Road crews who close motorway lanes walk beside live traffic to set and collect cones. A road authority's research group wants a battery-driven mobile manipulator to do it for them. It carries cones, picks them up with an arm and gripper, and sets them upright on the road on either side. It works inside one closed lane, so it must also move sideways without turning round. Where the crew has filled a pothole, it presses the cold patch down.

It works in rain and road spray, among people. It must notice them on every side and stop short of them. Two cones ride upright, ready to grip, and the crew also puts tools and patching mix on the deck.

The cones are given: 750 mm tall, 5 kg, foot 400 mm square, neck 50 mm across under a knob, 715 mm above the foot. Inside they measure 270 mm at the foot and 110 mm at a height of 500 mm.

| Item | Target or limit |
|---|---|
| Volume | 20 a year |
| Cost | €60,000 each; tooling €25,000 in all |
| Footprint, arm aside | 1,600 x 1,100 mm at most |
| Mass, ready to work | 300 kg at most |
| Deck load | 150 kg |
| Arm payload, gripper included | 10 kg |
| Cone's axis from the vehicle's side | 0.7 m or more |
| Speed | 2 m/s or more |
| Ramp, fully laden | 10% |
| Work on one charge | 6 h |
| Patch pressing | 550 mm wide, 450 N or more |
| Ground clearance, standing laden | 60 mm or more |
| Tools | ISO 9409-1-50-4-M6 |
| Arm's foot, to fit existing stands | four M8 on a 170 mm circle, two 8 mm pins |
| Owner's satellite antennas | 5/8-11 thread |

**Design reasoning**

**What the lane and the cone ask for**

I plan on 235 kg, but the pieces and wiring add up to an estimated 265 kg, so I calculate with that. With 150 kg on the deck it is 415 kg, or 4,070 N. The deck lies behind the middle, so a rear wheel carries about 1,140 N. For a kerb strike I add half of that sideways at the road.

On the ramp, with 2% rolling resistance, the wheels must push 4,070 x 0.12 = 490 N. That is 21 N m at each of four 340 mm wheels.

**A base that can sidestep**

Skid steering is cheaper, but each sideways move needs two turns on the spot. At the footprint limit these sweep a circle of 1.94 m. Wheels with rollers on their rims move sideways, but their small rollers meet grit and fresh patches. I steer all four wheels through ±100°, each with its own drive.

Bought hub motors give 30 N m rated and 60 N m peak. Turning a wheel at standstill takes about 0.8 x 1,140 x 0.04 = 36 N m, if the tyre rubs at a mean radius of 40 mm. The steering servo gives 12 N m, and a 20 to 64 tooth pair raises this to 36 N m rated after losses, with 90 N m at peak.

**Hanging the wheel from one side**

A fork round both sides of the tyre would widen the vehicle. Instead the axle sits in a milled block that slides on two 20 mm posts, 90 mm inboard of the tyre's middle. About its upper bushes, the wheel load and the kerb strike tilt the block with 103 + 153 = 256 N m. The bushes lie 98 mm apart in two pairs, so each lower one takes 1,310 N, against 1,370 N static: too little margin on an assumed strike.

The posts hang from an 8 mm folded yoke. Beside the steering hub it is 87 mm wide between its corner reliefs, and the kerb strike bends it there with about 273 N m, which gives 294 MPa. Mild steel would yield, so the yoke is S355.

**Over the holder and down to the road**

A cross slide would have to telescope 1.1 m from the centre line to both sides, and lower the cone as well. A six-axis arm does both from one foot. Its links are 613 and 572 mm long, and its foot stands 980 mm up on a square steel column.

The holders are crossed fins, 494 mm tall, with 12 mm to spare a side inside the cone's foot. Their tops are at 1,274 mm, so the cone's neck must rise to 1,989 mm. The arm carries it at 2,100 mm.

When it sets a cone down, the wrist is 923 mm from the centre line and the flange and gripper add 284 mm. Less the hull's 390 mm, that puts the cone 817 mm from the side.

Stretched sideways, the arm tips the vehicle with an estimated 308 N m. The unladen weight resists with 2,600 x 0.306 = 796 N m.

**Six joints in three sizes**

A ready-made arm would take a large share of €60,000. I build the joints round bought strain wave reducers, frameless motors and bearings, all to one pattern. The motor torque times 100 at 65% efficiency, or the reducer's limit if lower, gives the rating:

- Base and shoulder: 279 N m rated, 330 peak. Stretched level with 10 kg at the flange on top of the gripper, the shoulder needs an estimated 308. With the gripper inside the 10 kg, it needs about its rating.
- Elbow: 140 rated, 150 peak, against an estimated 140 in the first of those cases.
- Wrists: 32 rated, 54 peak. An upright cone held straight out asks 5 x 9.81 x 0.49 = 24 of the first wrist, and the gripper takes it close to 32.

The base's axis is upright and carries no weight on level ground. Sprung pins hold every joint when the power is off.

The link tubes are 6061, 110 and 85 mm across with 3 mm walls. At 330 N m the upper one sees 15 MPa at its bored ends.

**Holding a cone by its knob**

Friction on a wet cone is uncertain. Two 7075 claws close under the knob, so the cone hangs on them. A 40 mm air cylinder pulls 420 N at 4 bar, which leaves 420 / 2 x 24 / 48 = 105 N at each pad. The valve passes air without current, so a power cut doesn't drop the cone. A burst hose would let the gripper's spring open it, so a non-return valve in the tool valve's inlet keeps the air in the cylinder. It must hold until the arm has set the cone down, which has to be tested.

**Pressing a patch with the vehicle's weight**

A rigidly lowered drum would lift the vehicle by an unknown amount. I put a spring in each of two levers. At the end of the stroke they push 2 x 8.7 x 26.2 = 456 N along the levers, which is 540 N on the road. The chassis rises 4 mm.

A crank lifts the 636 mm drum. Holding it up takes about 32 N m of the gear motor's 50, and the crank stands near its dead centre when it presses.

**Frame, deck and a dry hull**

The frame is welded from 40 x 2 mm square tube and 6 mm plate in S235. The deck's posts stand 40 mm outside the rails on 20 x 12 mm bars: 443 x 40 / 480 = 37 MPa with the deck's own weight. A rail in front stops loose load from sliding toward the arm.

The hull is folded 2 mm 5052. It squeezes sponge against the floor's rim and under the roof plate, and the floor has labyrinth drains.

**What €25,000 of tooling allows**

Moulds for the three joint lids, at an assumed €8,000 each, would use nearly all of it. Lids, cable guides and the controller's cover are therefore sintered from nylon powder. The joint housings are sand cast in A356 and milled only at their seats, since patterns cost far less than dies. Most other pieces are laser cut, folded, sawn or turned, and need no tools of their own.

**Power, stops and cables**

The 48 V, 30 Ah battery hangs low between the axles. Two 275° scanners at opposite corners see all round. A safety relay stops the drives first and drops the contactor 0.8 s later. Peak wheel torque brakes 415 kg at 4 x 60 / 0.17 / 415 = 3.4 m/s², so 2.5 m/s takes 0.92 m on the level. The scanners look 2.3 m ahead at that speed.

The joints' supply and data run through their hollow shafts. Camera cable, valve cable and air hose follow the arm in one conduit with three loops.

**Building it and opening it**

The chassis comes first, then the wheel modules, roller, loaded electronics tray, hull, roof and arm. The deck follows, and the battery plugs in last, so everything else is wired dead. For service, six screws free the deck plate, and the hatch below, once unscrewed, slides out sideways.

**Check against the brief**

- Volume: met by processes without dear tooling.
- Cost and tooling: not costed. Both need quotes, the tooling for the patterns of five castings. Printing, sand casting and self-built joints serve them.
- Footprint: met, 1,451 x 975 mm over scanner hoods and antenna mounts.
- Mass: met on the estimate of 265 kg; to be weighed.
- Deck load: missed. Spread evenly, the load asks 37 MPa of the bars. With it all on one side, or during an emergency stop, a kerb strike could overload the guide bushes and bend the yoke. Both must be made stronger, for a wheel load that has yet to be worked out. Two cones cover three quarters of the deck with their feet, so tools and patching mix have no room until the cones are out. I ask the authority whether both can wait; a longer deck would hang over the control panel.
- Arm payload: missed with the load held in the fingers. The gripper takes an estimated 2.3 of the 10 kg. At worst, the other 7.7 there, or 76 N, ask about 76 x 0.54 = 41 N m of the first wrist and 76 x 0.49 = 37 of the second, besides the hand's own weight. Both are over the 32 rated, and that weight brings the first near its 54 peak. At full stretch the elbow then needs about its peak too. With the load's centre at the flange, the shoulder has next to no continuous margin. I ask the authority whether 10 kg at the flange and a cone in the fingers will do. If not, the first two wrists need medium joints, and a stronger elbow and shoulder to carry them.
- Cone distance: met, 0.82 m from the hull and 1.207 - 0.462 = 0.745 m from the overhanging deck.
- Speed: met, 2.5 m/s.
- Ramp: met, 21 of 30 N m.
- Six hours: to be tested. The battery allows a mean of 240 W.
- Patch pressing: met, 636 mm and 540 N by calculation.
- Clearance: about 70 mm under the raised drum, before the tyres flatten. Met if they do so by less than 10 mm, to be measured laden. A hard bump takes it lower for a moment.
- Stopping for people: to be tested for the base, missed for the arm. At rest the scanners guard 0.4 m round the hull, but cones go down 0.82 m out. A field or sensor that covers the arm's reach must be added.
- Rain and spray: to be tested. The compressor, lift motor, hub motors, camera and tool valve are in the open with no protection class named, so each needs one or a cover.
- Cones, tool flange and antenna threads: met.
- Arm foot: its four M8 holes fit. I put the 8 mm pins on the same 170 mm circle, midway between them, and ask the authority whether its stands agree.

Two weak spots stay open. At the ends of the wrists' travel the conduit bends to about 32 mm radius, so daily work must stay away from there. The conduit also limits the shoulder to less than its joint could turn. Both limits must be worked out and set in the arm's controller; the model has neither.

**A load on one side**

Stronger bushes and yokes, larger joints and a longer deck are not in the model that follows. The bushes, the yokes, the arm's guarding and travel limits, the open parts' protection from water, and the non-return valve's test hold up its release; so do the authority's answers, since larger joints need new castings.

design.py (build123d, millimetres) builds the pieces and their assembly, and ends with product, the parts list, where each made piece names the folder of its shop programs. Its other words: bodies: what moves as one, the first standing still; joins: how the copies of a body hold; joints: a tree, each at 0 in the pose drawn; stops: copies that meet at the end of a range; loops: pins that close a linkage; couples: gears, screws, belts and cables; rolls: how it runs on the floor; springs: their two ends; order: each copy with the way it comes from, and how far; show: about six seconds of the product at work; along: threaded on before the wire is fixed; carries: the load of its use; yearly: how many are made in a year; spec: the ratings, loads, sizes and flows of such a product; drives: what moves each axis; tools: tool points with their payload; harnesses: wires and cables with their ends, holds and runs, cut to length; tolerances: datums, sizes and fits that matter, by piece. Part 1 of 6:

FILE: design.py
"""Road cone placing mobile manipulator: a four-wheel-steered base, a six-axis arm, a cone deck and an air gripper."""
import math
from types import SimpleNamespace as Sizes

from build123d import *


# ---------------------------------------------------------------- sizes: hull (inside faces; x across, y forward)
SKIN, SKIN_BEND = 2, 6
ROOF_Z, BELT_Z, HEM_Z = 712, 570, 462
ROOF_X, ROOF_Y, ROOF_LIP = 333, 445, 44
NOSE_X, NOSE_Y = 187, 688
SIDE_X, SIDE_Y = 388, 577
WAIST_X, WAIST_Y, WAIST_END = 368, 130, 245
WAIST_Z = BELT_Z + (ROOF_Z - BELT_Z) * (SIDE_X - WAIST_X) / (SIDE_X - ROOF_X)
SILL = 14
GRIP_Y, GRIP_Z, GRIP_L, GRIP_H, GRIP_DEEP = 350, 528, 144, 50, 18
LUG_Y, LUG_Z, LUG_T = 470, 482, 6
HULL_GAP, HULL_HOLE, LUG_PAD, SPONGE = 5, 8.5, 8, 8  # room round the chassis, and the holes, pads and strip that take it up
RIM_T, RIM_H, RIM_BEND, SPONGE_H = 2, 20, 3, 15  # the floor's upstand, which backs that strip
FLOOR_INSET = HULL_GAP + RIM_T
SEAL_HOLE, SEAL_WALL = 20, 4  # where a cable enters the hull
PANEL_LOW, PANEL_HIGH, PANEL_H, PANEL_FOOT = 176, 306, 251, 13  # half widths, length along the slope, gap below
PANEL_ROWS, BUTTON_PITCH = (77, 123, 177), 41.25
STOP_X, STOP_Y, STOP_BEHIND = 302, 568, 42
LIGHT_L, LIGHT_Z = 165, 550
GASKET_T, SQUEEZED = 1, 0.85  # flat rubber, free and fitted
PANEL_SPONGE, ROOF_SPONGE, SPONGE_W = (5, 3.5), (6, 4), 10  # soft closed-cell EPDM sheet, 20 kPa: free and fitted, and a gasket's width
FRAME_T, FRAME_W, FRAME_H = 1.5, 12, 16  # behind the nose covers

# ---------------------------------------------------------------- sizes: chassis
TUBE, TUBE_WALL = 40, 2
RAIL_X, RAIL_L, FLOOR_Z = 190, 1200, 454
AXLE_T, AXLE_Y, TRAY_T = 6, 379, 4
TRAY_Y, TRAY_SPONGE = AXLE_Y - 3.5, 5
POST_Y = 400
BAR_T, BAR_W, BAR_X, BAR_STEP = 12, 20, 320, ROOF_X - ROOF_LIP - 5
ROOF_LAP, PLATE_Z = 15, ROOF_Z + SKIN + ROOF_SPONGE[1]  # how far the top plate laps the hull's lip, and its underside
TOP_T, TOP_X, TOP_Y = 4, ROOF_X - ROOF_LIP + ROOF_LAP, ROOF_Y - ROOF_LIP + ROOF_LAP
RIB_Y, RIB_H = 424, 45
HATCH, HATCH_T, HATCH_RIM = (400, 340), 3, 24
AXLE_Z, TRAY_Z, BAR_Z, TOP_Z = FLOOR_Z + AXLE_T, FLOOR_Z + TRAY_T, PLATE_Z - BAR_T, PLATE_Z + TOP_T
BATTERY, BATTERY_Y, BATTERY_Z = (400, 190, 140), 225, 260
BOARD_T, POWER_BOARD, POWER_Y, POWER_LIFT = 1.6, (150, 170), 70, 8
POWER_PLUGS = {"in": (-45, 75), "CAN": (-45, -76), "stop": (40, -76)}
WHEEL_AMPS, STEERING_AMPS, ARM_AMPS, WRIST_AMPS, CONVERTER_AMPS = 7, 2.5, 13, 8, 6.5
DRIVE_AMPS = 4 * (WHEEL_AMPS + STEERING_AMPS)
DRIVE_SIGNALS = ("CANH", "CANL", "STOP_A", "STOP_B")
OUTLETS = [(kx * 62, ky * y) for ky in (1, -1) for kx in (1, -1) for y in (20, 50)]  # wheel and steering drive of each corner
FUSE_PEGS = [Pos(math.copysign(41.5, x), y + math.copysign(3.25, x)) for x, y in OUTLETS]

# ---------------------------------------------------------------- sizes: wheel module (x outward from the steering axis)
TRACK, WHEELBASE = 612, 1044
TYRE_R, TYRE_W, RIM_R, TREADS = 170, 120, 108, 28
CAP_R, CAP_X = 110, 56
YOKE_Z, YOKE_T, YOKE_Y, YOKE_BACK, YOKE_BEND = 399, 8, 72, -116, 18
YOKE_NOSE, KNEE_ROOT, KNEE_SCREWS = 44, (-86, -50), ((-78, 369), (-103, 338))  # the slanted knees that carry the leg
KNEE_RELIEF = 10  # the radius at each knee's root
LEG_T, LEG_TOP, LEG_FRONT, SHELF_Z, SHIM_T, SHIELD_T = 3, 380, -68, 125, 1, 1
GUIDE_X, GUIDE_Y, GUIDE_D, GUIDE_GROUND = -90, 37, 20, 19.96  # the posts' nominal size, and as ground for chrome
BLOCK, BLOCK_Z, BLOCK_SLOT, AXLE_FLATS = (40, 114), (-25, 125), (34, 30), (22, 5)  # heights from the axle
BUSH_D, BUSH_L, WIPER_L, BUFFER_T, SEAT_T = 32, 42, 5, 5, 3
DAMPER = Sizes(d=22, rod=10, top=335, buffer=20)
AXLE_END, YOKE_TIE, SERVO_H = GUIDE_X - BLOCK[0] / 2 - 12, (-105, 11), 124
BUMP, REBOUND = 25, 15
SPRING = Sizes(wire=4.5, outer=33, coils=10.5, free=119, fitted=YOKE_Z - TYRE_R - BLOCK_Z[1] - SEAT_T)  # 17 N/mm
SLEW = Sizes(bore=55, outside=120, high=15, inner_pcd=65, outer_pcd=105, sink=5.4, way=44, pilot=52)
MODULE, GEAR_TEETH, PINION_TEETH, BACKLASH = 2, 64, 20, 0.12
GEAR_HUB, GEAR_FACE, MOUNT_H, MOUNT_D, SERVO_PILOT, MOUNT_WINDOW = 7, 14, 42, 88, 50, (14, 38)
PINION_KEY, PINION_KEYWAY, GEAR_STOP_R = 5, (5.05, 9.3), 50  # keyway to DIN 6885, D10
GEAR_CENTRES = MODULE * (GEAR_TEETH + PINION_TEETH) / 2
SERVO_ANGLE = 5 * 360 / GEAR_TEETH

# ---------------------------------------------------------------- sizes: patch roller
RAIL_Z = FLOOR_Z - TUBE / 2
PIVOT_Y, PIVOT_Z = 104, RAIL_Z - 1.5
LEVER_X, LEVER_T, LEVER_W, LEVER_L, LEVER_DIP = 368, 25, 40, 442, 38.5
ROLLER_D, ROLLER_WALL, ROLLER_L, ROLLER_PLUG, ROD_D = 150, 2, 636, 14, 20
CRANK_Y, CRANK_Z, CRANK_L, CRANK_T, CRANK_PIN = -200, 290, 181, 10, 12
LEVER_EYE, ROLLER_AXLE_D, LEVER_PIN, GROOVE = ROD_D + 0.05, ROD_D - 0.04, 6, (CRANK_PIN + 0.2, 14)
CRANK_BORE, CRANK_BOSS, CRANK_KEY, KEYWAY, SPACER_D = 20, (36, 30), 6, (6.05, 12.8), 25  # keyway to DIN 6885, D10
CRANK_FLANGE, CRANK_PCD, SHAFT_CAP, BEARING_CAP_T = (72, 6), 54, 20, 5
PIVOT_SLEEVE, PIVOT_BUSH = (28, 48), (23, 16.5, 1.5)  # outside, length, flange
BRACE = Sizes(d=50, wall=3, along=88, flange=8, screws=80)  # the torque tube between the levers
POCKET, ROLLER_FLOAT, SPRING_SEAT = (ROD_D + 0.3, 20), 40, 4  # the lever's spring pocket and the axle's travel in it
ROLLER_SPRING = Sizes(wire=3, outer=19, coils=22.5, free=140, fitted=128)  # 9 N/mm

# ---------------------------------------------------------------- sizes: deck and what stands on the roof
DECK_X, DECK_REAR, DECK_FRONT, DECK_Z, DECK_T, DECK_GAP = 462, -409, 55, 780, 12, 6
DECK_Y, DECK_SINK = (DECK_REAR + DECK_FRONT) / 2, (15, 8)
SUB_X, SUB_T = 320, 8
SUB_Z = DECK_Z - 2 * DECK_T - DECK_GAP - SUB_T
HOLDER_X, FIN_H, FIN_FOOT, FIN_TOP, FIN_T = 212, 494, 246, 86, 5
HANDLE_X, HANDLE_SPAN = 445, 100
CROSS_Y, CROSS_Z, CROSS_L = 92, 786, 624
ARM_Y, ARM_Z = 280, 980
COLUMN, COLUMN_WALL, COLUMN_PLATE, COLUMN_TOP, COLUMN_BOLT = 150, 3, 10, 928, 92
BAR_YS = (-ARM_Y - COLUMN_BOLT, 40, ARM_Y - COLUMN_BOLT, ARM_Y + COLUMN_BOLT)
BOX_X = (98, 300)
BOX_HEM = ROOF_Z + SKIN + 1
BOX_SIDE = [(144, BOX_HEM), (448, BOX_HEM), (440, 765), (506, 860), (518, 921), (144, 921)]  # y, z
MAST_Y, MAST_D, MAST_Z, MAST_TOP, SOCKET_H, SOCKET_D = -556, 28, 500, 905, 100, 38
MAST_X = -(SIDE_X + SKIN + SOCKET_D / 2)
SPUR_Y, SPUR_Z, SPUR_L, SPUR_ANGLE, SPUR_POST = 520, 556, 116, 42, 48
SPUR_BAR, STRAP_T, POST_FOOT, POST_L, POST_SPIGOT, POST_STUD, HELIX_H = (30, 25), 4, 5, 120, 45, 20, 62
AERIAL_WAY, DOUBLER_T = 8.5, 5
SURVEY_THREAD = (15.88, 2.309)  # 5/8-11 UNC
SPUR_SINK = (16.5, 5)  # clears that thread's run-out

# ---------------------------------------------------------------- sizes: arm
SHOULDER_H, UPPER_ARM, FOREARM = 180.7, 612.7, 571.6
UPPER_PLANE, FORE_PLANE, WRIST_PLANE, WRIST_2, WRIST_3 = 176, 39.3, 174.2, 119.9, 116.6
SWING, LIFT, DROOP, PITCH, YAW = -26, 47.4, -23.7, 27, 92
SEAM, LID_H, LID_SLANT, RATIO = 3, 12, 7, 100  # SEAM: wear ring and collar between two housings
SCREW_IN, BAND_T, BAND_WALL, LINER_WALL, PLUG_L = 5.5, 1.2, 2, 1, 25
WEAR_T, SEAM_CORD, BEARING_FLOAT = 0.5, (2, 1.5), 0.5  # the O-ring free and fitted
DOWEL_FIT = Sizes(tight=0.02, lead_in=0.3, play=0.2)  # an output flange's dowels: tight in the flange, with play in the reducer
UPPER_TUBE, FORE_TUBE, LINK_WALL = 110, 85, 3
SHOULDER_COLLAR, RING_COLLAR, ELBOW_BRANCH = 14, 3, 75
FOOT_D, FOOT_PCD, FOOT_T, FOOT_POCKET = 190, 170, 12, 16
PIN_SEAT = Sizes(d=8.02, deep=10, slide=1)  # in the foot: a hole for one pin, a radial slot for the other
TOOL_PCD, TOOL_BOSS, TOOL_RECESS = 50, 63, 31.5  # ISO 9409-1-50-4-M6
TOOL_PIN_ZONE = 0.02  # the pin holes' tolerance of position
SENSOR_WEB, SENSOR_H = 22, 20
STAR_T, BRAKE_STROKE, LEAD_ANGLE, BOARD_POSTS = 1.5, 2.5, 38, (60, 190, 300)
BRAKE_SPRING, HUB_FLOOR, HUB_PILOT, HEAT_PAD, FACED = 1.5, 2.5, 1.5, (1.5, 1.2), 0.4  # the pad free and fitted; what is milled off each face of a carrier
BRAKE_PIN, BRAKE_GUIDE, SOLENOID = (5, 12), (3.2, 11, 30), (13, 16, 20)  # the guide's mouth, deck and top above the motor can
TIE_BRIDGE = Sizes(t=3, wide=4, spacer=15)
BRIDGES, BUS_PLUGS = {"U": 88, "V": 125, "W": 162}, {"bore": 218, "branch": 271}  # angles on a joint's board


def joint_size(**given):
    """One size of arm joint. z runs from the output to the lid, from the branch's axis; the branch points along x."""
    s = Sizes(**given)
    g, m = s.gear, s.motor
    s.mouth, s.socket, s.band_d = g.od + 1, s.branch_d - 10, s.branch_d + 0.6
    s.seat = -s.out + g.flange + g.m + 2
    s.rib, s.rib_top = s.seat + 3, s.seat + 3 + g.screw - g.flange - 3
    s.face, s.inlet = s.seat - g.out_z, s.seat + g.in_z
    s.spigot, s.dowel_seat = -s.out - SEAM - (s.face - s.web), g.m - DOWEL_FIT.tight
    s.stack = s.inlet + 1.5
    s.star = s.inlet + s.shaft_screw - 6 - HUB_FLOOR
    s.can_top, s.can_r = s.star - 1, g.body / 2 + 2
    s.bearing_z = s.can_top - 1.5 - s.bearing[2]
    s.tube_d, s.liner_d, s.hub_r = s.steady[0], s.steady[0] - 0.05, math.ceil((g.in_pcd + g.in_m) / 2 + 1)
    s.ring_r = math.ceil(max(g.in_pcd / 2 + g.in_m + 4, s.bearing[1] / 2 - 7.5))
    s.carrier = s.carrier_plate - 2 * FACED
    s.board_z, s.post_r = s.can_top + s.carrier + HEAT_PAD[1], min(s.can_r - 4, s.board_r - 6)
    s.ring_top, s.hub_top = s.board_z - 1.5, s.board_z - 3.9
    s.plug_r, s.pad_r = s.ring_r + 3.5, s.post_r - s.pad_in  # whatever pierces the board lies between the encoder rings and the carrier
    s.lead_r = (s.bearing[1] + m.lead) / 2 + 1.3
    s.pin_r, s.tie_r, s.tie_z = s.ring_r + 4, round(0.53 * s.plug_r), s.board_z + BOARD_T + TIE_BRIDGE.spacer + TIE_BRIDGE.t
    return s


# rated: the lesser of the reducer's continuous torque and the motor's through 100 to 1 at 65%. peak: the controller's limit.
# The brakes slip at 4, 2 and 0.7 N m: over the loaded arm's weight, under the reducers' momentary torque. amps: from the bus, and r.m.s. in a phase.
LARGE = joint_size(name="Large", r=74.5, out=78, branch=UPPER_PLANE - 78 - SEAM, branch_d=142, lid_z=69, lid_screws=6, m=4, screws=10, band=11,
                   web=9, shaft_screw=55, bearing=(65, 85, 10), steady=(30, 37, 4), board_r=56, carrier_plate=12, board_screws=(20, 40), pad_in=8, dowel=12,
                   rated=279, peak=330, speed=120, amps=ARM_AMPS, brake_spring=460, encoder=("iC-MU200", 18.4), pins={"bore": 6, "branch": 6},
                   gear=Sizes(size=32, torques=(281, 433, 841), od=142, flange=11, pcd=132, n=8, m=5, screw=22, body=115, depth=32.5, out_z=25, in_z=39.5, bore=36, shaft=44,
                              out_d=97, out_pcd=72, out_screw=16, in_d=54, in_pcd=45, in_m=4, grams=(3060, 900, 400)),
                   motor=Sizes(od=115, stack=25, coil=6.5, gap_d=87, bore=72, lead=7, torque=4.3, amps=17, awg=12, pad=2.8, grams=(921, 367)))
MEDIUM = joint_size(name="Medium", r=61, out=66, branch=76, branch_d=114, lid_z=55, lid_screws=4, m=4, screws=8, band=12,
                    web=10, shaft_screw=50, bearing=(50, 65, 7), steady=(20, 27, 4), board_r=48, carrier_plate=10, board_screws=(16, 35), pad_in=8, dowel=12,
                    rated=140, peak=150, speed=180, amps=ARM_AMPS, brake_spring=290, encoder=("iC-MU150", 13.5), pins={"bore": 4, "branch": 6},
                    gear=Sizes(size=25, torques=(140, 204, 369), od=110, flange=9, pcd=102, n=8, m=4, screw=20, body=90, depth=27.5, out_z=21, in_z=33.5, bore=29, shaft=35,
                               out_d=76, out_pcd=57, out_screw=16, in_d=42, in_pcd=35.5, in_m=3, grams=(1428, 420, 190)),
                    motor=Sizes(od=85, stack=23, coil=5.5, gap_d=63, bore=51, lead=6, torque=2.4, amps=14, awg=14, pad=2.8, grams=(464, 191)))
SMALL = joint_size(name="Small", r=46, out=58, branch=WRIST_2 - 58 - SEAM, branch_d=86, lid_z=42, lid_screws=3, m=3, screws=6, band=10,
                   web=6, shaft_screw=35, bearing=(35, 47, 7), steady=(12, 18, 4), board_r=36, carrier_plate=10, board_screws=(16, 35), pad_in=6, dowel=8,
                   rated=32, peak=54, speed=180, amps=WRIST_AMPS, brake_spring=140, encoder=("iC-MU", 11.2), pins={"bore": 4, "branch": 4},
                   gear=Sizes(size=17, torques=(51, 70, 143), od=80, flange=7, pcd=74, n=6, m=3, screw=16, body=64, depth=28.5, out_z=20, in_z=35.5, bore=19, shaft=24,
                              out_d=54, out_pcd=40, out_screw=10, in_d=30, in_pcd=24.5, in_m=3, grams=(680, 200, 120)),
                   motor=Sizes(od=60, stack=10, coil=4.5, gap_d=43, bore=33, lead=4, torque=0.5, amps=3, awg=20, pad=1.15, grams=(140, 54)))
FOREARM_ROOT = Sizes(**{**vars(SMALL), "screws": 12})  # a small junction that carries the elbow's whole torque
WRIST_BRANCH = WRIST_PLANE - FORE_PLANE - SMALL.out - SEAM
ELBOW = Sizes(r=58, out=UPPER_PLANE - FORE_PLANE - MEDIUM.out - SEAM, neck=24, ball=47, wall=5.5)
UPPER_TUBE_L = UPPER_ARM - LARGE.branch - SHOULDER_COLLAR - MEDIUM.branch - RING_COLLAR
FORE_TUBE_L = FOREARM - ELBOW_BRANCH - SMALL.branch - 2 * RING_COLLAR
FLANGE_L = WRIST_3 - SMALL.out - SEAM
CONDUIT_D, CONDUIT_BORE, STRAP_W, GUARD_AT = 23.5, 17, 20, 100

# ---------------------------------------------------------------- sizes: tool (z out of the flange; the gripper's z along its tube)
BRACKET_T, BRACKET_Y, ADAPTER_H, ADAPTER_NECK = 3, 84, 38, 14
TOOL_DROP, TOOL_LEAN = 166, 47.5
REACH_D, REACH_WALL, REACH, BARREL_D = 42, 3, (-55, 178), 52
DRUM_D, DRUM_END, ROD_END, PUSH_ROD = 70, -120, -296, (-20, 208)
KNUCKLE_X, KNUCKLE_Z, FINGER_L, FINGER_T, PIN_D, HEAD_W, HEAD_NOSE = 24, 200, 98, 8, 5, 18, 16
FINGER_HALF, FINGER_LEVER, FINGER_SLOT = 7.5, KNUCKLE_X + 11, Sizes(x=-KNUCKLE_X - 1.25, long=4, wide=PIN_D + 0.2)
STROKE, FORK, FINGER_LAP = (-1, 11), (FINGER_T + 1, 28), (-10, 3.9)  # the levers are halved to cross on the pin
VALVE_AT, VALVE_INLET, VALVE_END = (47, -4), -246, -262
JAW_AT, JAW_ANGLE, JAW_PAD = (-4, 48), 12, (30, 2)

BORED, GLUE_LINE = 0.5, 0.1  # a side: what is bored out of a tube's end for a bonded plug, and the plug's play
PITCHES = {2.5: 0.45, 3: 0.5, 4: 0.7, 5: 0.8, 6: 1, 8: 1.25, 10: 1.5, 16: 2}
CLEAR = {2.5: 2.9, 3: 3.4, 4: 4.5, 5: 5.5, 6: 6.6, 8: 9}
HERE, BOTH_ENDS, FLIP, CUT = [Location()], [Location(), Rot(0, 0, 180)], Rot(180, 0, 0), Mode.SUBTRACT
X, Y, Z = Vector(1, 0, 0), Vector(0, 1, 0), Vector(0, 0, 1)


# ---------------------------------------------------------------- places
def frame(origin, z, x=None):
    return Location(Plane(origin=origin, z_dir=z, x_dir=x))


def point(place, x=0, y=0, z=0):
    return (place * Pos(x, y, z)).position


def way(place, x=0, y=0, z=1):
    return (point(place, x, y, z) - place.position).normalized()


def on(place, places):
    return [place * p for p in places]


def lifted(places, height):
    return [p * Pos(0, 0, height) for p in places]


def turned_over(places):
    return [p * FLIP for p in places]


def grid(xs, ys, z=0):
    return [Pos(x, y, z) for x in xs for y in ys]


def both(size):
    return (-size, size)


def bolt_circle(count, pcd, z=0, start=None):
    first = 180 / count if start is None else start
    return [Rot(0, 0, first + k * 360 / count) * Pos(pcd / 2, 0, z) for k in range(count)]


def polar(r, angle, z=0):
    return Rot(0, 0, angle) * Pos(r, 0, z)


def radial(count, d, z, start=None):
    return [p * Rot(0, 90, 0) for p in bolt_circle(count, d, z, start)]


def mirrored(half):
    """A whole outline from its right half."""
    return [*half, *((-p[0], *p[1:]) for p in reversed(half))]


BROW, CHIN, CORNER = Vector(ROOF_X, -ROOF_Y, ROOF_Z), Vector(NOSE_X, -NOSE_Y, BELT_Z), Vector(SIDE_X, -SIDE_Y, BELT_Z)
PANEL = frame((0, -NOSE_Y, BELT_Z), X.cross(BROW - CHIN), X) * Pos(0, PANEL_FOOT, SKIN)
PANEL_BACK = PANEL * Pos(0, 0, PANEL_SPONGE[1])
FACE = PANEL_BACK * Pos(0, 0, SKIN)
CHEEK, QUARTER = (CORNER - CHIN).cross(BROW - CHIN).normalized(), (CORNER - CHIN).cross(Z).normalized()
STOP_Z = BELT_Z - (CHEEK.X * (STOP_X - NOSE_X) + CHEEK.Y * (NOSE_Y - STOP_Y)) / CHEEK.Z
STOPS = lifted([frame((k * STOP_X, -STOP_Y, STOP_Z), (k * CHEEK.X, CHEEK.Y, CHEEK.Z), (CHEEK.Z, 0, -k * CHEEK.X)) for k in (-1, 1)], SKIN)
LIGHTS = lifted([frame((k * (NOSE_X + SIDE_X) / 2, -(NOSE_Y + SIDE_Y) / 2, LIGHT_Z), (k * QUARTER.X, QUARTER.Y, 0), (-QUARTER.Y, k * QUARTER.X, 0)) * Pos(-18 * k, 0, 0) for k in (-1, 1)], SKIN)
NOSE_PLUGS = [frame((x, -NOSE_Y - SKIN, z), -Y) for x, z in ((-14, 526), (2, 524), (2, 506))]
PANEL_SCREWS = [Pos(x, y) for x, y in mirrored([(166, 15), (282, 236), (160, 236)])]
PANEL_PARTS = {  # name: hole, places
    "Selector": (16.2, [Pos(-4 * BUTTON_PITCH, PANEL_ROWS[0])]),
    "Green button": (16.2, [Pos(k * BUTTON_PITCH, PANEL_ROWS[0]) for k in (-3, 0, 1)]),
    "Blue button": (16.2, [Pos(-2 * BUTTON_PITCH, PANEL_ROWS[0])]),
    "Amber button": (16.2, [Pos(-BUTTON_PITCH, PANEL_ROWS[0])]),
    "Key switch": (16.2, [Pos(2 * BUTTON_PITCH, PANEL_ROWS[0])]),
    "Blanking cap": (16.2, [Pos(k * BUTTON_PITCH, PANEL_ROWS[0]) for k in (3, 4)]),
    "Data port": (24.2, [Pos(-186, PANEL_ROWS[2]), Pos(-125, PANEL_ROWS[2]), Pos(-158, PANEL_ROWS[1]), Pos(-97, PANEL_ROWS[1])]),
    "Charge port": (24.2, [Pos(97, PANEL_ROWS[1])]),
    "Voltmeter": (24.2, [Pos(160, PANEL_ROWS[1])]),
    "Main switch": (24.2, [Pos(125, PANEL_ROWS[2])]),
    "Lamp": (8.2, [Pos(x, PANEL_ROWS[2]) for x in (169, 194, 219)]),
    "Radio dome": (24.2, [Pos(0, 160)])}
GRIPS = [frame((k * (SIDE_X + SKIN), y, GRIP_Z), (k, 0, 0), (0, -y, 0)) for k in (1, -1) for y in both(GRIP_Y)]
GRIP_HOLES = grid((52, 22), [-6], -GRIP_DEEP)
TRIM_SCREWS = grid((-298, -100, 100, 298), [20 - ROOF_Y], ROOF_Z)
ROOF_SCREWS = grid(both(ROOF_X - ROOF_LIP / 2), (BAR_YS[0], BAR_YS[3]), ROOF_Z)
LUGS = [frame((k * (SIDE_X - FLOOR_INSET), y, LUG_Z), X * k, Y * k) for y in (LUG_Y, -LUG_Y) for k in (-1, 1)]
TOP_SCREWS = grid(both(60), BAR_YS[:2], PLATE_Z)
HATCH_X, HATCH_Y = ((size - HATCH_RIM) / 2 for size in HATCH)
HATCH_PLACE, HATCH_SCREWS = Pos(0, DECK_Y, TOP_Z), grid(both(HATCH_X), (-HATCH_Y, 0, HATCH_Y)) + grid(both(round(HATCH_X / 3)), both(HATCH_Y))
DECK_POSTS = grid(both(250), BAR_YS[:2], PLATE_Z)
COLUMN_BOLTS = grid(both(60), BAR_YS[2:], PLATE_Z)
CONTROLLER, COMPRESSOR, MANIFOLD = Pos(198, ARM_Y, TOP_Z + ROOF_SPONGE[1]), Pos(-150, ARM_Y, TOP_Z), Pos(-250, ARM_Y, TOP_Z)
CONTROLLER_FEET, AIR_FEET = grid(both(80), both(COLUMN_BOLT)), grid([0], both(COLUMN_BOLT))
CONTROLLER_WAY, CONTROLLER_SEATS = ((35, 68), both(45)), on(CONTROLLER, lifted(CONTROLLER_FEET, -ROOF_SPONGE[1]))  # the way to its sockets
AIR_SEATS = on(COMPRESSOR, AIR_FEET) + on(MANIFOLD, AIR_FEET)
ROOF_UNIT_SCREWS = lifted(CONTROLLER_SEATS + AIR_SEATS, -TOP_T)
TOOL_WAY, COMPRESSOR_WAY, LIFT_WAY = Pos(-112, 145, PLATE_Z), Pos(-148, 145, PLATE_Z), Pos(260, CRANK_Y, FLOOR_Z)
BATTERY_PLACE, BATTERY_WAYS = Pos(0, BATTERY_Y, BATTERY_Z), grid([-250], (155, 185), FLOOR_Z)
BATTERY_SOCKET = frame((-BATTERY[0] / 2 - 6, -55, 38), -X, Y)  # on the end that goes in last, in reach from the left flank
TRAY_DRAINS, AXLE_DRAIN = grid(both(335), [-80]), Pos(0, 640)
GROMMET = 25
DECK_SCREWS = grid(both(325), [DECK_Y + y for y in both(210)]) + grid([0], [DECK_Y + y for y in both(108)])
DECK_HOLES = grid(both(228), [DECK_Y + y for y in both(212)])
TACKS = [Pos(x, DECK_Y, DECK_Z) * Rot(0, 0, turn) * Pos(k * 62, FIN_T / 2) for x in both(HOLDER_X) for turn, k in ((0, -1), (90, 1), (180, -1), (270, 1))]
HANDLES, HANDLE_SCREWS = grid(both(HANDLE_X), [DECK_Y]), grid([0], both(HANDLE_SPAN / 2))
CROSS_POSTS = grid(both(250), [CROSS_Y])
TRAY_SCREWS = grid(both(RAIL_X), both(AXLE_Y - 21))
BATTERY_SCREWS = grid(both(150), [BATTERY_Y], BATTERY_Z)
POWER_SCREWS = grid(both(POWER_BOARD[0] / 2 - 6), both(POWER_BOARD[1] / 2 - 6)) + grid(both(POWER_BOARD[0] / 2 - 6), [0])
GUIDES = grid([GUIDE_X], both(GUIDE_Y))
CHEEK_SCREWS = [frame((x, k * YOKE_Y, z), (0, k, 0)) for k in (-1, 1) for x, z in KNEE_SCREWS]
SHIELD_SCREWS = [frame((x, k * (YOKE_Y - SHIM_T), 226), (0, k, 0)) for k in (-1, 1) for x in (-80, -101)]
SERVO_SCREWS, SERVO_PINS = ([polar(36.5, a) for a in angles] for angles in ((-80, 0, 80), both(40)))
SLEW_PINS = bolt_circle(3, SLEW.outside + 5.04)  # they centre the bearing, and so set the gears' distance
MAST_SCREWS = [frame((-SIDE_X, MAST_Y, MAST_Z + z), X) for z in (10, 32)]
STRAP_SCREWS = {end: [frame((SIDE_X, *spot), X) for spot in spots] for end, spots in (("rear", ((-460, 552), (-540, 552))), ("front", ((442, 552), (486, 552))))}
SCANNER_ARM = 65  # from the bracket's fold at the hull's corner
SCANNER_BODY, HOOD_W, HOOD_L = 43, 94, 92
SCANNER = frame((SIDE_X + SKIN, -SIDE_Y - 3, BELT_Z), X - Y, X + Y) * Pos(-SCANNER_ARM, -56, STRAP_T)  # y up, z out at 45 degrees, so that it sees along the flank and the end
GUARD_SCREWS = grid(both(22), [-30])
ROLLER_ARM = frame((0, PIVOT_Y, PIVOT_Z), X, (0, -math.cos(math.radians(LEVER_DIP)), -math.sin(math.radians(LEVER_DIP))))
CRANK_HUB = point(ROLLER_ARM.inverse(), 0, CRANK_Y, CRANK_Z)
PIN_ALONG = CRANK_HUB.X - math.sqrt(CRANK_L ** 2 - CRANK_HUB.Y ** 2)
CRANK = frame((0, CRANK_Y, CRANK_Z), X, point(ROLLER_ARM, PIN_ALONG) - Vector(0, CRANK_Y, CRANK_Z))
LIFT_MOTOR = frame((RAIL_X + TUBE / 2 + AXLE_T, CRANK_Y, CRANK_Z), X, Y)
LIFT_SCREWS = grid(both(27), (-12, 58))
SPUR = Pos(SIDE_X + SKIN + STRAP_T, SPUR_Y, SPUR_Z) * Rot(0, 0, SPUR_ANGLE)
GRIPPER = Pos(0, 0, TOOL_DROP) * Rot(0, TOOL_LEAN, 0)
CAMERA, CAMERA_BOX, END_BLOCK = frame((-42, BRACKET_Y, -37), -Y, X), (90, 38, 32), frame((40, BRACKET_Y + BRACKET_T, -30), Y, X)
CAMERA_SCREWS, END_SCREWS = grid(both(22.5), [0]), grid([0], both(10))

# Bought boxes on the electronics tray. name: length, width, height, sockets on top {key: (x, y, plug)}
BOXES = {
    "Motor drive": (100, 60, 32, {"bus": (-38, 0, "Mini-Fit 2x3"), "motor": (36, 0, "Mini-Fit 2x5")}),
    "Contactor": (150, 60, 55, {"minus": (0, -14, "ferrule"), "plus": (30, -14, "ferrule"), "out": (-45, -14, "XT90"), "aux": (60, -14, "XT30"), "coil": (60, 16, "Micro-Fit 2x2"),
                                "arm": (24, 16, "XT60"), "remote": (-12, 16, "JST XH 2"), "charge": (-42, 16, "XT30")}),
    "Computer": (170, 100, 60, {"24V": (65, -32, "Micro-Fit 2x1"), "CAN": (0, 34, "JST XH 2"), "LAN": (-15, -32, "RJ45"), "USB1": (-65, -32, "USB-A"), "USB2": (25, -32, "USB-A"), "USB3": (-65, 34, "USB-A")}),
    "Converter": (140, 60, 45, {"in": (55, 16, "XT30"), "meter": (20, 16, "JST XH 3"), **{k: (-58 + 19 * k, -16, "Micro-Fit 2x1") for k in range(6)}}),
    "Router": (120, 60, 36, {"24V": (48, 14, "Micro-Fit 2x1"), "aerial": (48, -16, "SMA"), **{k: (-46 + 22 * k, 0, "RJ45") for k in range(4)}}),
    "Receiver": (80, 50, 28, {"USB": (22, 0, "USB-B"), "aerial": (-24, -8, "SMA"), "heading": (-6, 12, "SMA")}),
    "Safety relay": (100, 56, 60, {"left": (-36, 0, "Micro-Fit 2x2"), "24V": (-12, 0, "Micro-Fit 2x1"), "coil": (12, 0, "Micro-Fit 2x2"), "right": (36, 0, "Micro-Fit 2x2"), "safe": (0, -14, "JST VH 2"),
                                   "front": (-40, 19, "Micro-Fit 2x4"), "drives": (-22, 19, "Micro-Fit 2x3"), "arm": (22, 19, "Micro-Fit 2x2"), "rear": (40, 19, "Micro-Fit 2x4")}),
    "Panel module": (330, 70, 22, {"24V": (120, 22, "Micro-Fit 2x1"), "USB": (25, 22, "USB-B"), "safe": (80, 22, "JST VH 2"), "lift": (150, 22, "XT30"), "valve": (-60, 22, "JST XH 2"),
                                   **{k: (-135 + 18 * k, -22, "JST XH 4") for k in range(16)}})}
DRIVE_XS = (320, 245)  # wheel drive, steering drive
BOX_PLACES = {
    "Motor drive": [Pos(kx * x, ky * 290, TRAY_Z) * Rot(0, 0, 90 * ky) for ky in (1, -1) for kx in (1, -1) for x in DRIVE_XS],
    "Contactor": [Pos(0, 325, TRAY_Z)], "Computer": [Pos(0, -105, TRAY_Z)], "Converter": [Pos(92, -235, TRAY_Z)], "Router": [Pos(-82, -235, TRAY_Z)],
    "Receiver": [Pos(-105, -330, TRAY_Z)], "Safety relay": [Pos(95, -335, TRAY_Z)], "Panel module": [Pos(0, -485, AXLE_Z)]}


def box_feet(name):
    return grid(both(BOXES[name][0] / 2 + 6), [0])


# ---------------------------------------------------------------- features, used inside BuildPart
def outline(points, plane=Plane.XY, corner=0):
    with BuildSketch(plane, mode=Mode.PRIVATE) as sketch:
        area = sum(a[0] * b[1] - b[0] * a[1] for a, b in zip(points, [*points[1:], points[0]]))
        Polygon(*(points if area > 0 else points[::-1]), align=None)
        if corner:
            fillet(sketch.vertices(), corner)
    return sketch.sketch


def plate(points, z0, z1, corner=0, mode=Mode.ADD, plane=Plane.XY):
    extrude(outline(points, plane.offset(z0), corner), amount=z1 - z0, mode=mode)


def spun(points, mode=Mode.ADD, place=Location()):
    """A half section of (radius, z) points, revolved about the z of place."""
    revolve(outline(points, Plane(place * Rot(90, 0, 0))), Axis(place.position, way(place)), mode=mode)


def rod(d, z0, z1, places=HERE, mode=Mode.ADD):
    with Locations(*lifted(places, (z0 + z1) / 2)):
        Cylinder(d / 2, abs(z1 - z0), mode=mode)


def bore(d, z0, z1, places=HERE):
    rod(d, z0, z1, places, CUT)


def block(xs, ys, zs, corner=0, mode=Mode.ADD, places=HERE):
    for place in places:
        plate([(xs[0], ys[0]), (xs[1], ys[0]), (xs[1], ys[1]), (xs[0], ys[1])], *zs, corner, mode, Plane(place))


def tapped(m, depth, places):
    """Blind threads, drilled three pitches deeper."""
    bore(m, -depth, 0, places)
    bore(m - PITCHES[m], -depth - 3 * PITCHES[m], -depth, places)


def countersunk(m, depth, places):
    head = 1.12 * m
    bore(CLEAR[m], -depth, 0, places)
    with Locations(*lifted(places, 1)):
        Cone(1, head + 1, head, align=(Align.CENTER, Align.CENTER, Align.MAX), mode=CUT)


def folded(facets, parents, t, r, outward):
    """Bent sheet. facets: corners of its flat faces on the inside; each after the first is bent from the facet that parents names.
    The metal lies on the first facet's outward side; other edges that two facets share are left open for a weld."""
    facets = [[Vector(p) for p in f] for f in facets]
    sides = lambda f: list(zip(f, f[1:] + f[:1]))
    normal = lambda f: sum((a.cross(b) for a, b in sides(f)), Vector()).normalized()
    if normal(facets[0]).dot(outward) < 0:
        facets[0].reverse()
    for k, parent in enumerate(parents, 1):
        if any(side in sides(facets[parent]) for side in sides(facets[k])):
            facets[k].reverse()
    normals = [normal(f) for f in facets]
    back = [[0.3 * any((b, a) in sides(g) for g in facets) for a, b in sides(f)] for f in facets]
    bends = []
    for k, parent in enumerate(parents, 1):
        i, (a, b) = next((i, e) for i, e in enumerate(sides(facets[parent])) if e[::-1] in sides(facets[k]))
        j, along = sides(facets[k]).index((b, a)), (b - a).normalized()
        angle = math.atan2(normals[parent].cross(normals[k]).dot(along), normals[parent].dot(normals[k]))
        back[parent][i] = back[k][j] = (r if angle > 0 else r + t) * math.tan(abs(angle) / 2)
        bends.append((parent, i, k, j, along, angle))
    flats = []
    for f, n, set_back in zip(facets, normals, back):
        inward = [n.cross(b - a).normalized() for a, b in sides(f)]
        flats.append([])
        for i, p in enumerate(f):
            u, v, su, sv = inward[i - 1], inward[i], set_back[i - 1], set_back[i]
            c = u.dot(v)
            flats[-1].append(p + (u * (su - c * sv) + v * (sv - c * su)) / (1 - c * c))
    extrude(Face(Wire.make_polygon(flats[0])), amount=t, dir=normals[0])
    for parent, i, k, j, along, angle in bends:
        (a, b), (d, c), n = sides(flats[parent])[i], sides(flats[k])[j], normals[parent]
        a, b = a + along * max(0, (c - a).dot(along)), b + along * min(0, (d - b).dot(along))
        axis = Axis(a - n * r, along) if angle > 0 else Axis(a + n * (r + t), -along)
        revolve(Face(Wire.make_polygon([a, b, b + n * t, a + n * t])), axis, math.degrees(abs(angle)))
        extrude(Face(Wire.make_polygon(flats[k])), amount=t, dir=normals[k])


def gear_outline(teeth, z):
    """Involute teeth of 20 degrees, the first on x."""
    pitch_r, pressure = MODULE * teeth / 2, math.radians(20)
    base, root, tip = pitch_r * math.cos(pressure), pitch_r - 1.25 * MODULE, pitch_r + MODULE
    involute = lambda r: math.tan(a := math.acos(min(1, base / r))) - a
    half = lambda r: (math.pi * MODULE / 2 - BACKLASH) / (2 * pitch_r) + involute(pitch_r) - involute(r)
    start = max(base, root)
    spot = lambda k, side, r: (r * math.cos(a := 2 * math.pi * k / teeth + side * half(r)), r * math.sin(a))
    with BuildSketch(Plane.XY.offset(z), mode=Mode.PRIVATE) as sketch:
        with BuildLine():
            for k in range(teeth):
                for side in (-1, 1):
                    ThreePointArc(*(spot(k, side, r) for r in (start, (start + tip) / 2, tip)))
                    if root < start:
                        Line(spot(k, side, root), spot(k, side, start))
                Line(spot(k, -1, tip), spot(k, 1, tip))
                Line(spot(k, 1, root), spot(k + 1, -1, root))
        make_face()
    return sketch.sketch


def sleeve(outside, inside, z0, z1):
    with BuildPart() as part:
        rod(outside, z0, z1)
        bore(inside, z0, z1)
    return part.part


def plug_seat(d, wall, plug):
    """The bored end of a tube, as (radius, z) from its mouth inward."""
    r = d / 2 - wall + BORED
    return [(r + 0.3, 0), (r, -0.3), (r, -plug - 1), (r - 2 * BORED, -plug - 3)]


def bored_tube(d, wall, z0, z1, plug):
    rod(d, z0, z1)
    bore(d - 2 * wall, z0, z1)
    seat = plug_seat(d, wall, plug)
    for mouth in (Pos(0, 0, z1), Pos(0, 0, z0) * FLIP):
        spun([(0, 0), *seat, (0, seat[-1][1])], CUT, mouth)


def box_tube(w, h, wall, z0, z1):
    block(both(w / 2), both(h / 2), (z0, z1), 2 * wall)
    block(both(w / 2 - wall), both(h / 2 - wall), (z0, z1), wall, CUT)


def hexagon(flats, z0, z1, mode=Mode.ADD, place=Location()):
    r = flats / math.sqrt(3)
    plate([(r * math.cos(k * math.pi / 3), r * math.sin(k * math.pi / 3)) for k in range(6)], z0, z1, 0, mode, Plane(place))


# ---------------------------------------------------------------- standard parts
SCREW_STANDARDS = {"Cap": "ISO4762", "Button": "ISO7380", "Countersunk": "ISO10642", "Set": "ISO4026"}


def make_screw(kind, m, length):
    cap, button, key = {2.5: (4.5, 4.7, 2), 3: (5.5, 5.7, 2.5), 4: (7, 7.6, 3), 5: (8.5, 9.5, 4), 6: (10, 10.5, 5), 8: (13, 14, 6)}[m]
    head = {"Cap": [(m / 2, 0), (cap / 2, 0), (cap / 2, 0.9 * m), (0.45 * cap, m), (0, m)],
            "Button": [(m / 2, 0), (button / 2, 0), (0.46 * button, 0.22 * m), (0.24 * button, 0.55 * m), (0, 0.55 * m)],
            "Countersunk": [(m / 2, -0.62 * m), (1.12 * m, 0), (0, 0)],
            "Set": [(m / 2, 0), (0, 0)]}[kind]
    with BuildPart() as screw:
        spun([(0, -length), (0.4 * m, -length), (m / 2, 0.1 * m - length), *head])
        hexagon(key if kind == "Cap" else 0.55 * m, head[-1][1] - 0.4 * m, head[-1][1], CUT)
    return screw.part


def make_nut(m, flats, high):
    with BuildPart() as nut:
        hexagon(flats, 0, high)
        bore(m, 0, high)
    return nut.part


def make_lock_nut(m, flats, high, overall):
    with BuildPart() as nut:
        hexagon(flats, 0, high)
        rod(flats - 0.5, high, overall)
        bore(m, 0, overall)
    return nut.part


CLINCH = {4: (5.4, 7.9), 5: (6.4, 8.7)}  # shank, body


def make_clinch_nut(m):
    shank, body = CLINCH[m]
    with BuildPart() as nut:
        spun([(m / 2, -0.9), (shank / 2, -0.9), (shank / 2, 0), (body / 2, 0), (body / 2, 2), (m / 2, 2)])
    return nut.part


def make_dowel(d, length):
    with BuildPart() as pin:
        rod(d, 0, length)
        chamfer(pin.edges().filter_by(GeomType.CIRCLE), 0.4)
    return pin.part


def make_inner_ring(inside, outside, wide):
    return sleeve(inside + (outside - inside) / 3, inside, 0, wide)


def make_outer_ring(inside, outside, wide):
    return sleeve(outside, inside + (outside - inside) / 3 + 0.1, 0, wide)


def make_cable_seal(cable, hole=SEAL_HOLE, wall=SEAL_WALL):
    """A grommet whose membrane closes round its cable."""
    r, way_r, top = hole / 2, cable / 2, wall + 2
    with BuildPart() as seal:
        spun([(way_r, 1), (r - 3, -2.5), (r, -2.5), (r + 1.2, -0.8), (r + 1.2, 0), (r, 0), (r, wall), (r + 3, wall), (r + 3, top), (r - 3, top), (way_r, 3)])
    return seal.part


def make_tie_mount():
    with BuildPart() as mount:
        block(both(10), both(10), (0, 1.5), 2)
        block(both(5), both(3), (1.5, 5))
        block(both(3), both(3), (1.5, 3.5), mode=CUT)
    return mount.part


def make_coil(spring):
    return sleeve(spring.outer, spring.outer - 2 * spring.wire, 0, spring.fitted)


# ---------------------------------------------------------------- chassis: a steel weldment
def rail_place(x, z):
    """A tube along y; its own y points up."""
    return frame((x, 0, z), Y, -X)


def make_lower_rail():
    with BuildPart() as rail:
        box_tube(TUBE, TUBE, TUBE_WALL, *both(RAIL_L / 2))
        bore(PIVOT_SLEEVE[0], *both(TUBE), [frame((0, PIVOT_Z - RAIL_Z, PIVOT_Y), X)])
        bore(7.1, -3, 0, [frame((0, TUBE / 2, p.position.Y), Y) for p in TRAY_SCREWS[:2]])
    return rail.part


def make_rivet_nut():
    with BuildPart() as nut:
        spun([(2.5, 0), (3.55, 0), (3.55, -12), (2.5, -12)])
    return nut.part


def make_upper_rail():
    with BuildPart() as rail:
        box_tube(TUBE, TUBE, TUBE_WALL, *both(POST_Y + TUBE / 2))
    return rail.part


def make_frame_post():
    with BuildPart() as post:
        box_tube(TUBE, TUBE, TUBE_WALL, 0, BAR_Z - TUBE - AXLE_Z)
        bore(4.5, 0, TUBE, [frame((0, 0, 30), X)])  # vent
    return post.part


def make_cross_bar(y):
    here = lambda places: [Pos(p.position.X, 0, 0) for p in places if abs(p.position.Y - y) < 1]
    with BuildPart() as bar:
        block(both(BAR_X), both(BAR_W / 2), (0, BAR_T))
        block((BAR_STEP, BAR_X), both(BAR_W), (ROOF_Z - BAR_Z, BAR_T), mode=CUT, places=BOTH_ENDS)  # seats of the hull's lip
        bore(8, 0, BAR_T, here(DECK_POSTS + COLUMN_BOLTS))
        bore(6, 0, BAR_T, here(TOP_SCREWS + ROOF_UNIT_SCREWS) + grid(both(ROOF_X - ROOF_LIP / 2), [0]))
    return bar.part


def make_cross_member():
    """Welded under a column bar from rail to rail; its holes clear the bar's taps."""
    with BuildPart() as member:
        box_tube(TUBE, TUBE, TUBE_WALL, *both(RAIL_X - TUBE / 2))
        bore(10, 0, TUBE, [frame((0, 0, p.position.X), Y) for p in COLUMN_BOLTS + ROOF_UNIT_SCREWS if p.position.Y > ARM_Y and abs(p.position.X) < RAIL_X])
    return member.part


def make_pivot_sleeve():
    return sleeve(PIVOT_SLEEVE[0] - 0.2, PIVOT_BUSH[0], *both(PIVOT_SLEEVE[1] / 2))

def floor_edge(inset):
    """The front right quarter of the hull's inside at its hem, moved in by inset."""
    corners = [Vector(p) for p in ((WAIST_X, 0), (WAIST_X, WAIST_Y), (SIDE_X, WAIST_END), (SIDE_X, SIDE_Y), (NOSE_X, NOSE_Y), (0, NOSE_Y))]
    inward = [Z.cross(b - a).normalized() for a, b in zip(corners, corners[1:])]
    return [tuple(p + (u + v) * inset / (1 + u.dot(v)))[:2] for p, u, v in zip(corners[1:], inward, inward[1:])]


def all_round(quarter):
    return mirrored([*((x, -y) for x, y in reversed(quarter)), *quarter])


AXLE_EDGE = mirrored([(SIDE_X - FLOOR_INSET, AXLE_Y), *floor_edge(FLOOR_INSET)[2:]])
TRAY_EDGE = all_round([*floor_edge(FLOOR_INSET)[:2], (SIDE_X - FLOOR_INSET, TRAY_Y)])


def make_rim(edge):
    """Welded along a floor plate's edge, it stands up inside the hull's hem."""
    with BuildPart() as rim:
        folded([[(*a, 0), (*b, 0), (*b, RIM_H), (*a, RIM_H)] for a, b in zip(edge, edge[1:])], range(len(edge) - 2), RIM_T, RIM_BEND, X)
    return rim.part


def make_floor_seal():
    """Stuck on the rims over its whole height; the hull's hem rides over its slope and squeezes it against them."""
    top = FLOOR_Z + RIM_H
    with BuildPart() as seal:
        plate(all_round(floor_edge(HULL_GAP - SPONGE)), top - SPONGE_H, top, RIM_BEND + RIM_T + SPONGE)
        chamfer(seal.edges().group_by(Axis.Z)[-1], 4)
        plate(all_round(floor_edge(HULL_GAP)), top - SPONGE_H, top, RIM_BEND + RIM_T, CUT)
    return seal.part


def make_drain():
    """Screwed in from below; its labyrinth lets water out and no spray in."""
    with BuildPart() as drain:
        rod(8, -TRAY_T, 0)
        hexagon(13, 0, 7)
        bore(4, -TRAY_T, 5)
        bore(3, -7, 7, [frame((0, 0, 3.2), Y)])
    return drain.part


def make_tray_seal():
    with BuildPart() as seal:
        block(both(SIDE_X - HULL_GAP), (AXLE_Y - TRAY_SPONGE, AXLE_Y), (FLOOR_Z, AXLE_Z))
    return seal.part


def wheel_place(kx, ky):
    return Pos(kx * TRACK / 2, ky * WHEELBASE / 2) * Rot(0, 0, 90 - 90 * kx)


def servo_place(kx, ky):
    """x points away from the steering gear."""
    return wheel_place(kx, ky) * Rot(0, 0, 180 + kx * ky * SERVO_ANGLE) * Pos(GEAR_CENTRES, 0)


def make_axle_plate():
    with BuildPart() as axle:
        plate(AXLE_EDGE, 0, AXLE_T, RIM_BEND)
        bore(8, 0, AXLE_T, [AXLE_DRAIN])
        for kx in (-1, 1):
            bore(88, 0, AXLE_T, [wheel_place(kx, 1)])
            bore(5, 0, AXLE_T, on(wheel_place(kx, 1), bolt_circle(8, SLEW.outer_pcd)))
            bore(5, 0, AXLE_T, on(servo_place(kx, 1), SERVO_SCREWS))
            bore(4.98, 0, AXLE_T, on(wheel_place(kx, 1), SLEW_PINS) + on(servo_place(kx, 1), SERVO_PINS))
        bore(4, 0, AXLE_T, on(Pos(0, -BOX_PLACES["Panel module"][0].position.Y), box_feet("Panel module")))
    return axle.part


def make_axle_rib():
    with BuildPart() as rib:
        plate(mirrored([(SIDE_X - 8, 0), (SIDE_X - 8, 15), (TRACK / 2, RIB_H)]), 0, AXLE_T, 2)
    return rib.part


def make_hull_lug():
    with BuildPart() as lug:
        block(both(12), (AXLE_Z - LUG_Z, 12), (-LUG_T, 0), 1)
        bore(6, -LUG_T, 0)
    return lug.part


def make_battery_tray():
    x, y, top = RAIL_X + TUBE / 2, BATTERY[1] / 2 + 5, FLOOR_Z - TUBE - BATTERY_Z
    across = lambda a, b: [(-x, *a), (x, *a), (x, *b), (-x, *b)]
    with BuildPart() as tray:
        folded([across((-y, 0), (y, 0)), across((y, 0), (y, top)), across((-y, 0), (-y, top)), across((y, top), (y + 25, top)), across((-y, top), (-y - 25, top))],
               [0, 0, 1, 2], SKIN, 3, -Z)
        bore(CLEAR[8], -SKIN, 0, [Pos(p.position.X, 0) for p in BATTERY_SCREWS])
    return tray.part


def make_battery():
    with BuildPart() as battery:
        block(both(BATTERY[0] / 2), both(BATTERY[1] / 2), (0, BATTERY[2]), 8)
        block(both(6), both(45), (70, 95), 3, CUT, grid(both(BATTERY[0] / 2), [0]))
        rod(46, -6, 0, [BATTERY_SOCKET])
        bore(8, 0, 14, [Pos(p.position.X, 0) for p in BATTERY_SCREWS])
    return battery.part


TIES = {name: frame((x, y, TRAY_Z), Z, (*along, 0)) for name, x, y, along in (
    *((f"{end} {side} {axis} bus", k * x, y, (k * across, ahead)) for side, k in (("right", 1), ("left", -1)) for end, axis, x, y, across, ahead in (
        ("front", "wheel", 230, 105, 2, 1), ("front", "steering", 148, 135, 1.2, 1), ("rear", "wheel", 260, -20, 1, -1.2), ("rear", "steering", 226, -115, 1, -2.5))),
    ("converter supply", 112, 70, (0, -1)), ("contactor coil", 150, 70, (0, -1)), ("charging lead, rear", -153, -190, (0, 1)), ("charging lead, front", -112, 180, (0, 1)),
    ("front scanner", -290, 60, (0, -1)), ("front scanner network", -320, 60, (0, -1)),
    ("front scanner, rear", -185, -215, (1, -2)), ("front scanner network, rear", -300, -140, (0.3, -1)))}
# Tie mounts on the frame and hull, which carry the long leads. name: what it is stuck on, place
RAIL_UNDER, RAIL_SIDE = BAR_Z - TUBE, BAR_Z - TUBE / 2
FRAME_TIES = {name: (carrier, frame(at, up, along)) for name, carrier, at, up, along in (
    *((f"arm stop, {end}", "Upper rail-2", (RAIL_X, y, RAIL_UNDER), -Z, Y) for end, y in (("rear", -170), ("front", 90))),
    *((f"main switch, {end}", "Upper rail-2", (RAIL_X - TUBE / 2, y, RAIL_SIDE), -X, Y) for end, y in (("rear", -320), ("front", -20))),
    ("main switch, across", "Cross member-1", (100, BAR_YS[2], RAIL_UNDER), -Z, Y),
    ("arm network, rear", "Deck bar-2", (-50, BAR_YS[1], BAR_Z), -Z, Y), ("arm network, front", "Cross member-1", (20, BAR_YS[2], RAIL_UNDER), -Z, X + Y),
    ("compressor supply", "Deck bar-2", (-10, BAR_YS[1], BAR_Z), -Z, Y),
    *((f"valve lead, {end}", "Upper rail-1", (TUBE / 2 - RAIL_X, y, RAIL_SIDE), X, Y) for end, y in (("rear", -300), ("front", -50))),
    ("rear scanner network", "Upper rail-2", (RAIL_X, -270, RAIL_UNDER), -Z, -X),
    ("charging lead, axle", "Axle plate-2", (-100, -398, AXLE_Z), Z, -X),
    ("heading aerial, right", "Upper rail-2", (RAIL_X, 135, RAIL_UNDER), -Z, -X), ("heading aerial, middle", "Deck bar-2", (-100, BAR_YS[1], BAR_Z), -Z, -Y),
    ("heading aerial, left", "Upper rail-1", (-RAIL_X, -170, RAIL_UNDER), -Z, -Y), ("heading aerial, skirt", "Right skirt-1", (SIDE_X + SKIN, 480, 522), X, -Y))}


def make_electronics_tray():
    flat = lambda places: [Pos(p.position.X, p.position.Y) for p in places]
    with BuildPart() as tray:
        plate(TRAY_EDGE, 0, TRAY_T, 1)
        bore(8, 0, TRAY_T, TRAY_DRAINS)
        bore(CLEAR[5], 0, TRAY_T, TRAY_SCREWS)
        bore(SEAL_HOLE, 0, TRAY_T, flat([*BATTERY_WAYS, LIFT_WAY]))
        bore(4, 0, TRAY_T, flat(place * foot for name, places in BOX_PLACES.items() if name != "Panel module" for place in places for foot in box_feet(name)))
        bore(3, 0, TRAY_T, on(Pos(0, POWER_Y), POWER_SCREWS))
    return tray.part


def make_power_board(drilled=True):
    with BuildPart() as board:
        block(both(POWER_BOARD[0] / 2), both(POWER_BOARD[1] / 2), (0, BOARD_T), 3)
        bore(3.2, 0, BOARD_T, POWER_SCREWS)
        if drilled:
            bore(2.4, 0, BOARD_T, FUSE_PEGS)
    return board.part


def make_box(name):
    length, width, height, sockets = BOXES[name]
    with BuildPart() as box:
        block(both(length / 2), both(width / 2), (0, height), 3)
        block(both(length / 2 + 11), both(12), (0, 3), 2)
        bore(CLEAR[4], 0, 3, box_feet(name))
        for x, y, _ in sockets.values():
            block((x - 6, x + 6), (y - 6, y + 6), (height, height + 2))
    return box.part


HATCH_OPENING = [both(size / 2 - HATCH_RIM) for size in HATCH]


def make_top_plate():
    with BuildPart() as top:
        block(both(TOP_X), both(TOP_Y), (PLATE_Z, TOP_Z), 8)
        block(*HATCH_OPENING, (-TOP_T, 0), 12, CUT, [HATCH_PLACE])
        bore(4, -TOP_T, 0, on(HATCH_PLACE, HATCH_SCREWS))
        bore(CLEAR[8], 0, TOP_T, DECK_POSTS + COLUMN_BOLTS)
        bore(CLEAR[6], 0, TOP_T, TOP_SCREWS + ROOF_UNIT_SCREWS)
        bore(SEAL_HOLE, 0, TOP_T, [TOOL_WAY, COMPRESSOR_WAY])
        block(*CONTROLLER_WAY, (-TOP_T - ROOF_SPONGE[1], 0), 6, CUT, [CONTROLLER])
    return top.part


def make_hatch(gasket=False):
    """With the deck plate lifted off, it is unscrewed through the deck frame's windows and slid out sideways."""
    t = GASKET_T if gasket else HATCH_T
    with BuildPart() as hatch:
        block(both(HATCH[0] / 2), both(HATCH[1] / 2), (0, t), 12)
        bore(CLEAR[4], 0, t, HATCH_SCREWS)
        if gasket:
            block(*HATCH_OPENING, (0, t), 12, CUT)
    return hatch.part


def sponge_frame(xs, ys, corner):
    """A gasket round an opening in the roof."""
    with BuildPart() as seal:
        block(*((low - SPONGE_W, high + SPONGE_W) for low, high in (xs, ys)), (0, ROOF_SPONGE[0]), corner + SPONGE_W)
        block(xs, ys, (0, ROOF_SPONGE[0]), corner, CUT)
    return seal.part


def make_roof_seal():
    """Bonded on the hull's lip. The top plate laps it, and squeezes it by a third as it comes down on the cross bars."""
    return sponge_frame(both(ROOF_X - ROOF_LIP + 1), both(ROOF_Y - ROOF_LIP + 1), 2)


def make_controller_seal():
    """The controller stands on spacers, clear of the roof's water, and squeezes this collar round its sockets."""
    return sponge_frame(*CONTROLLER_WAY, 6)
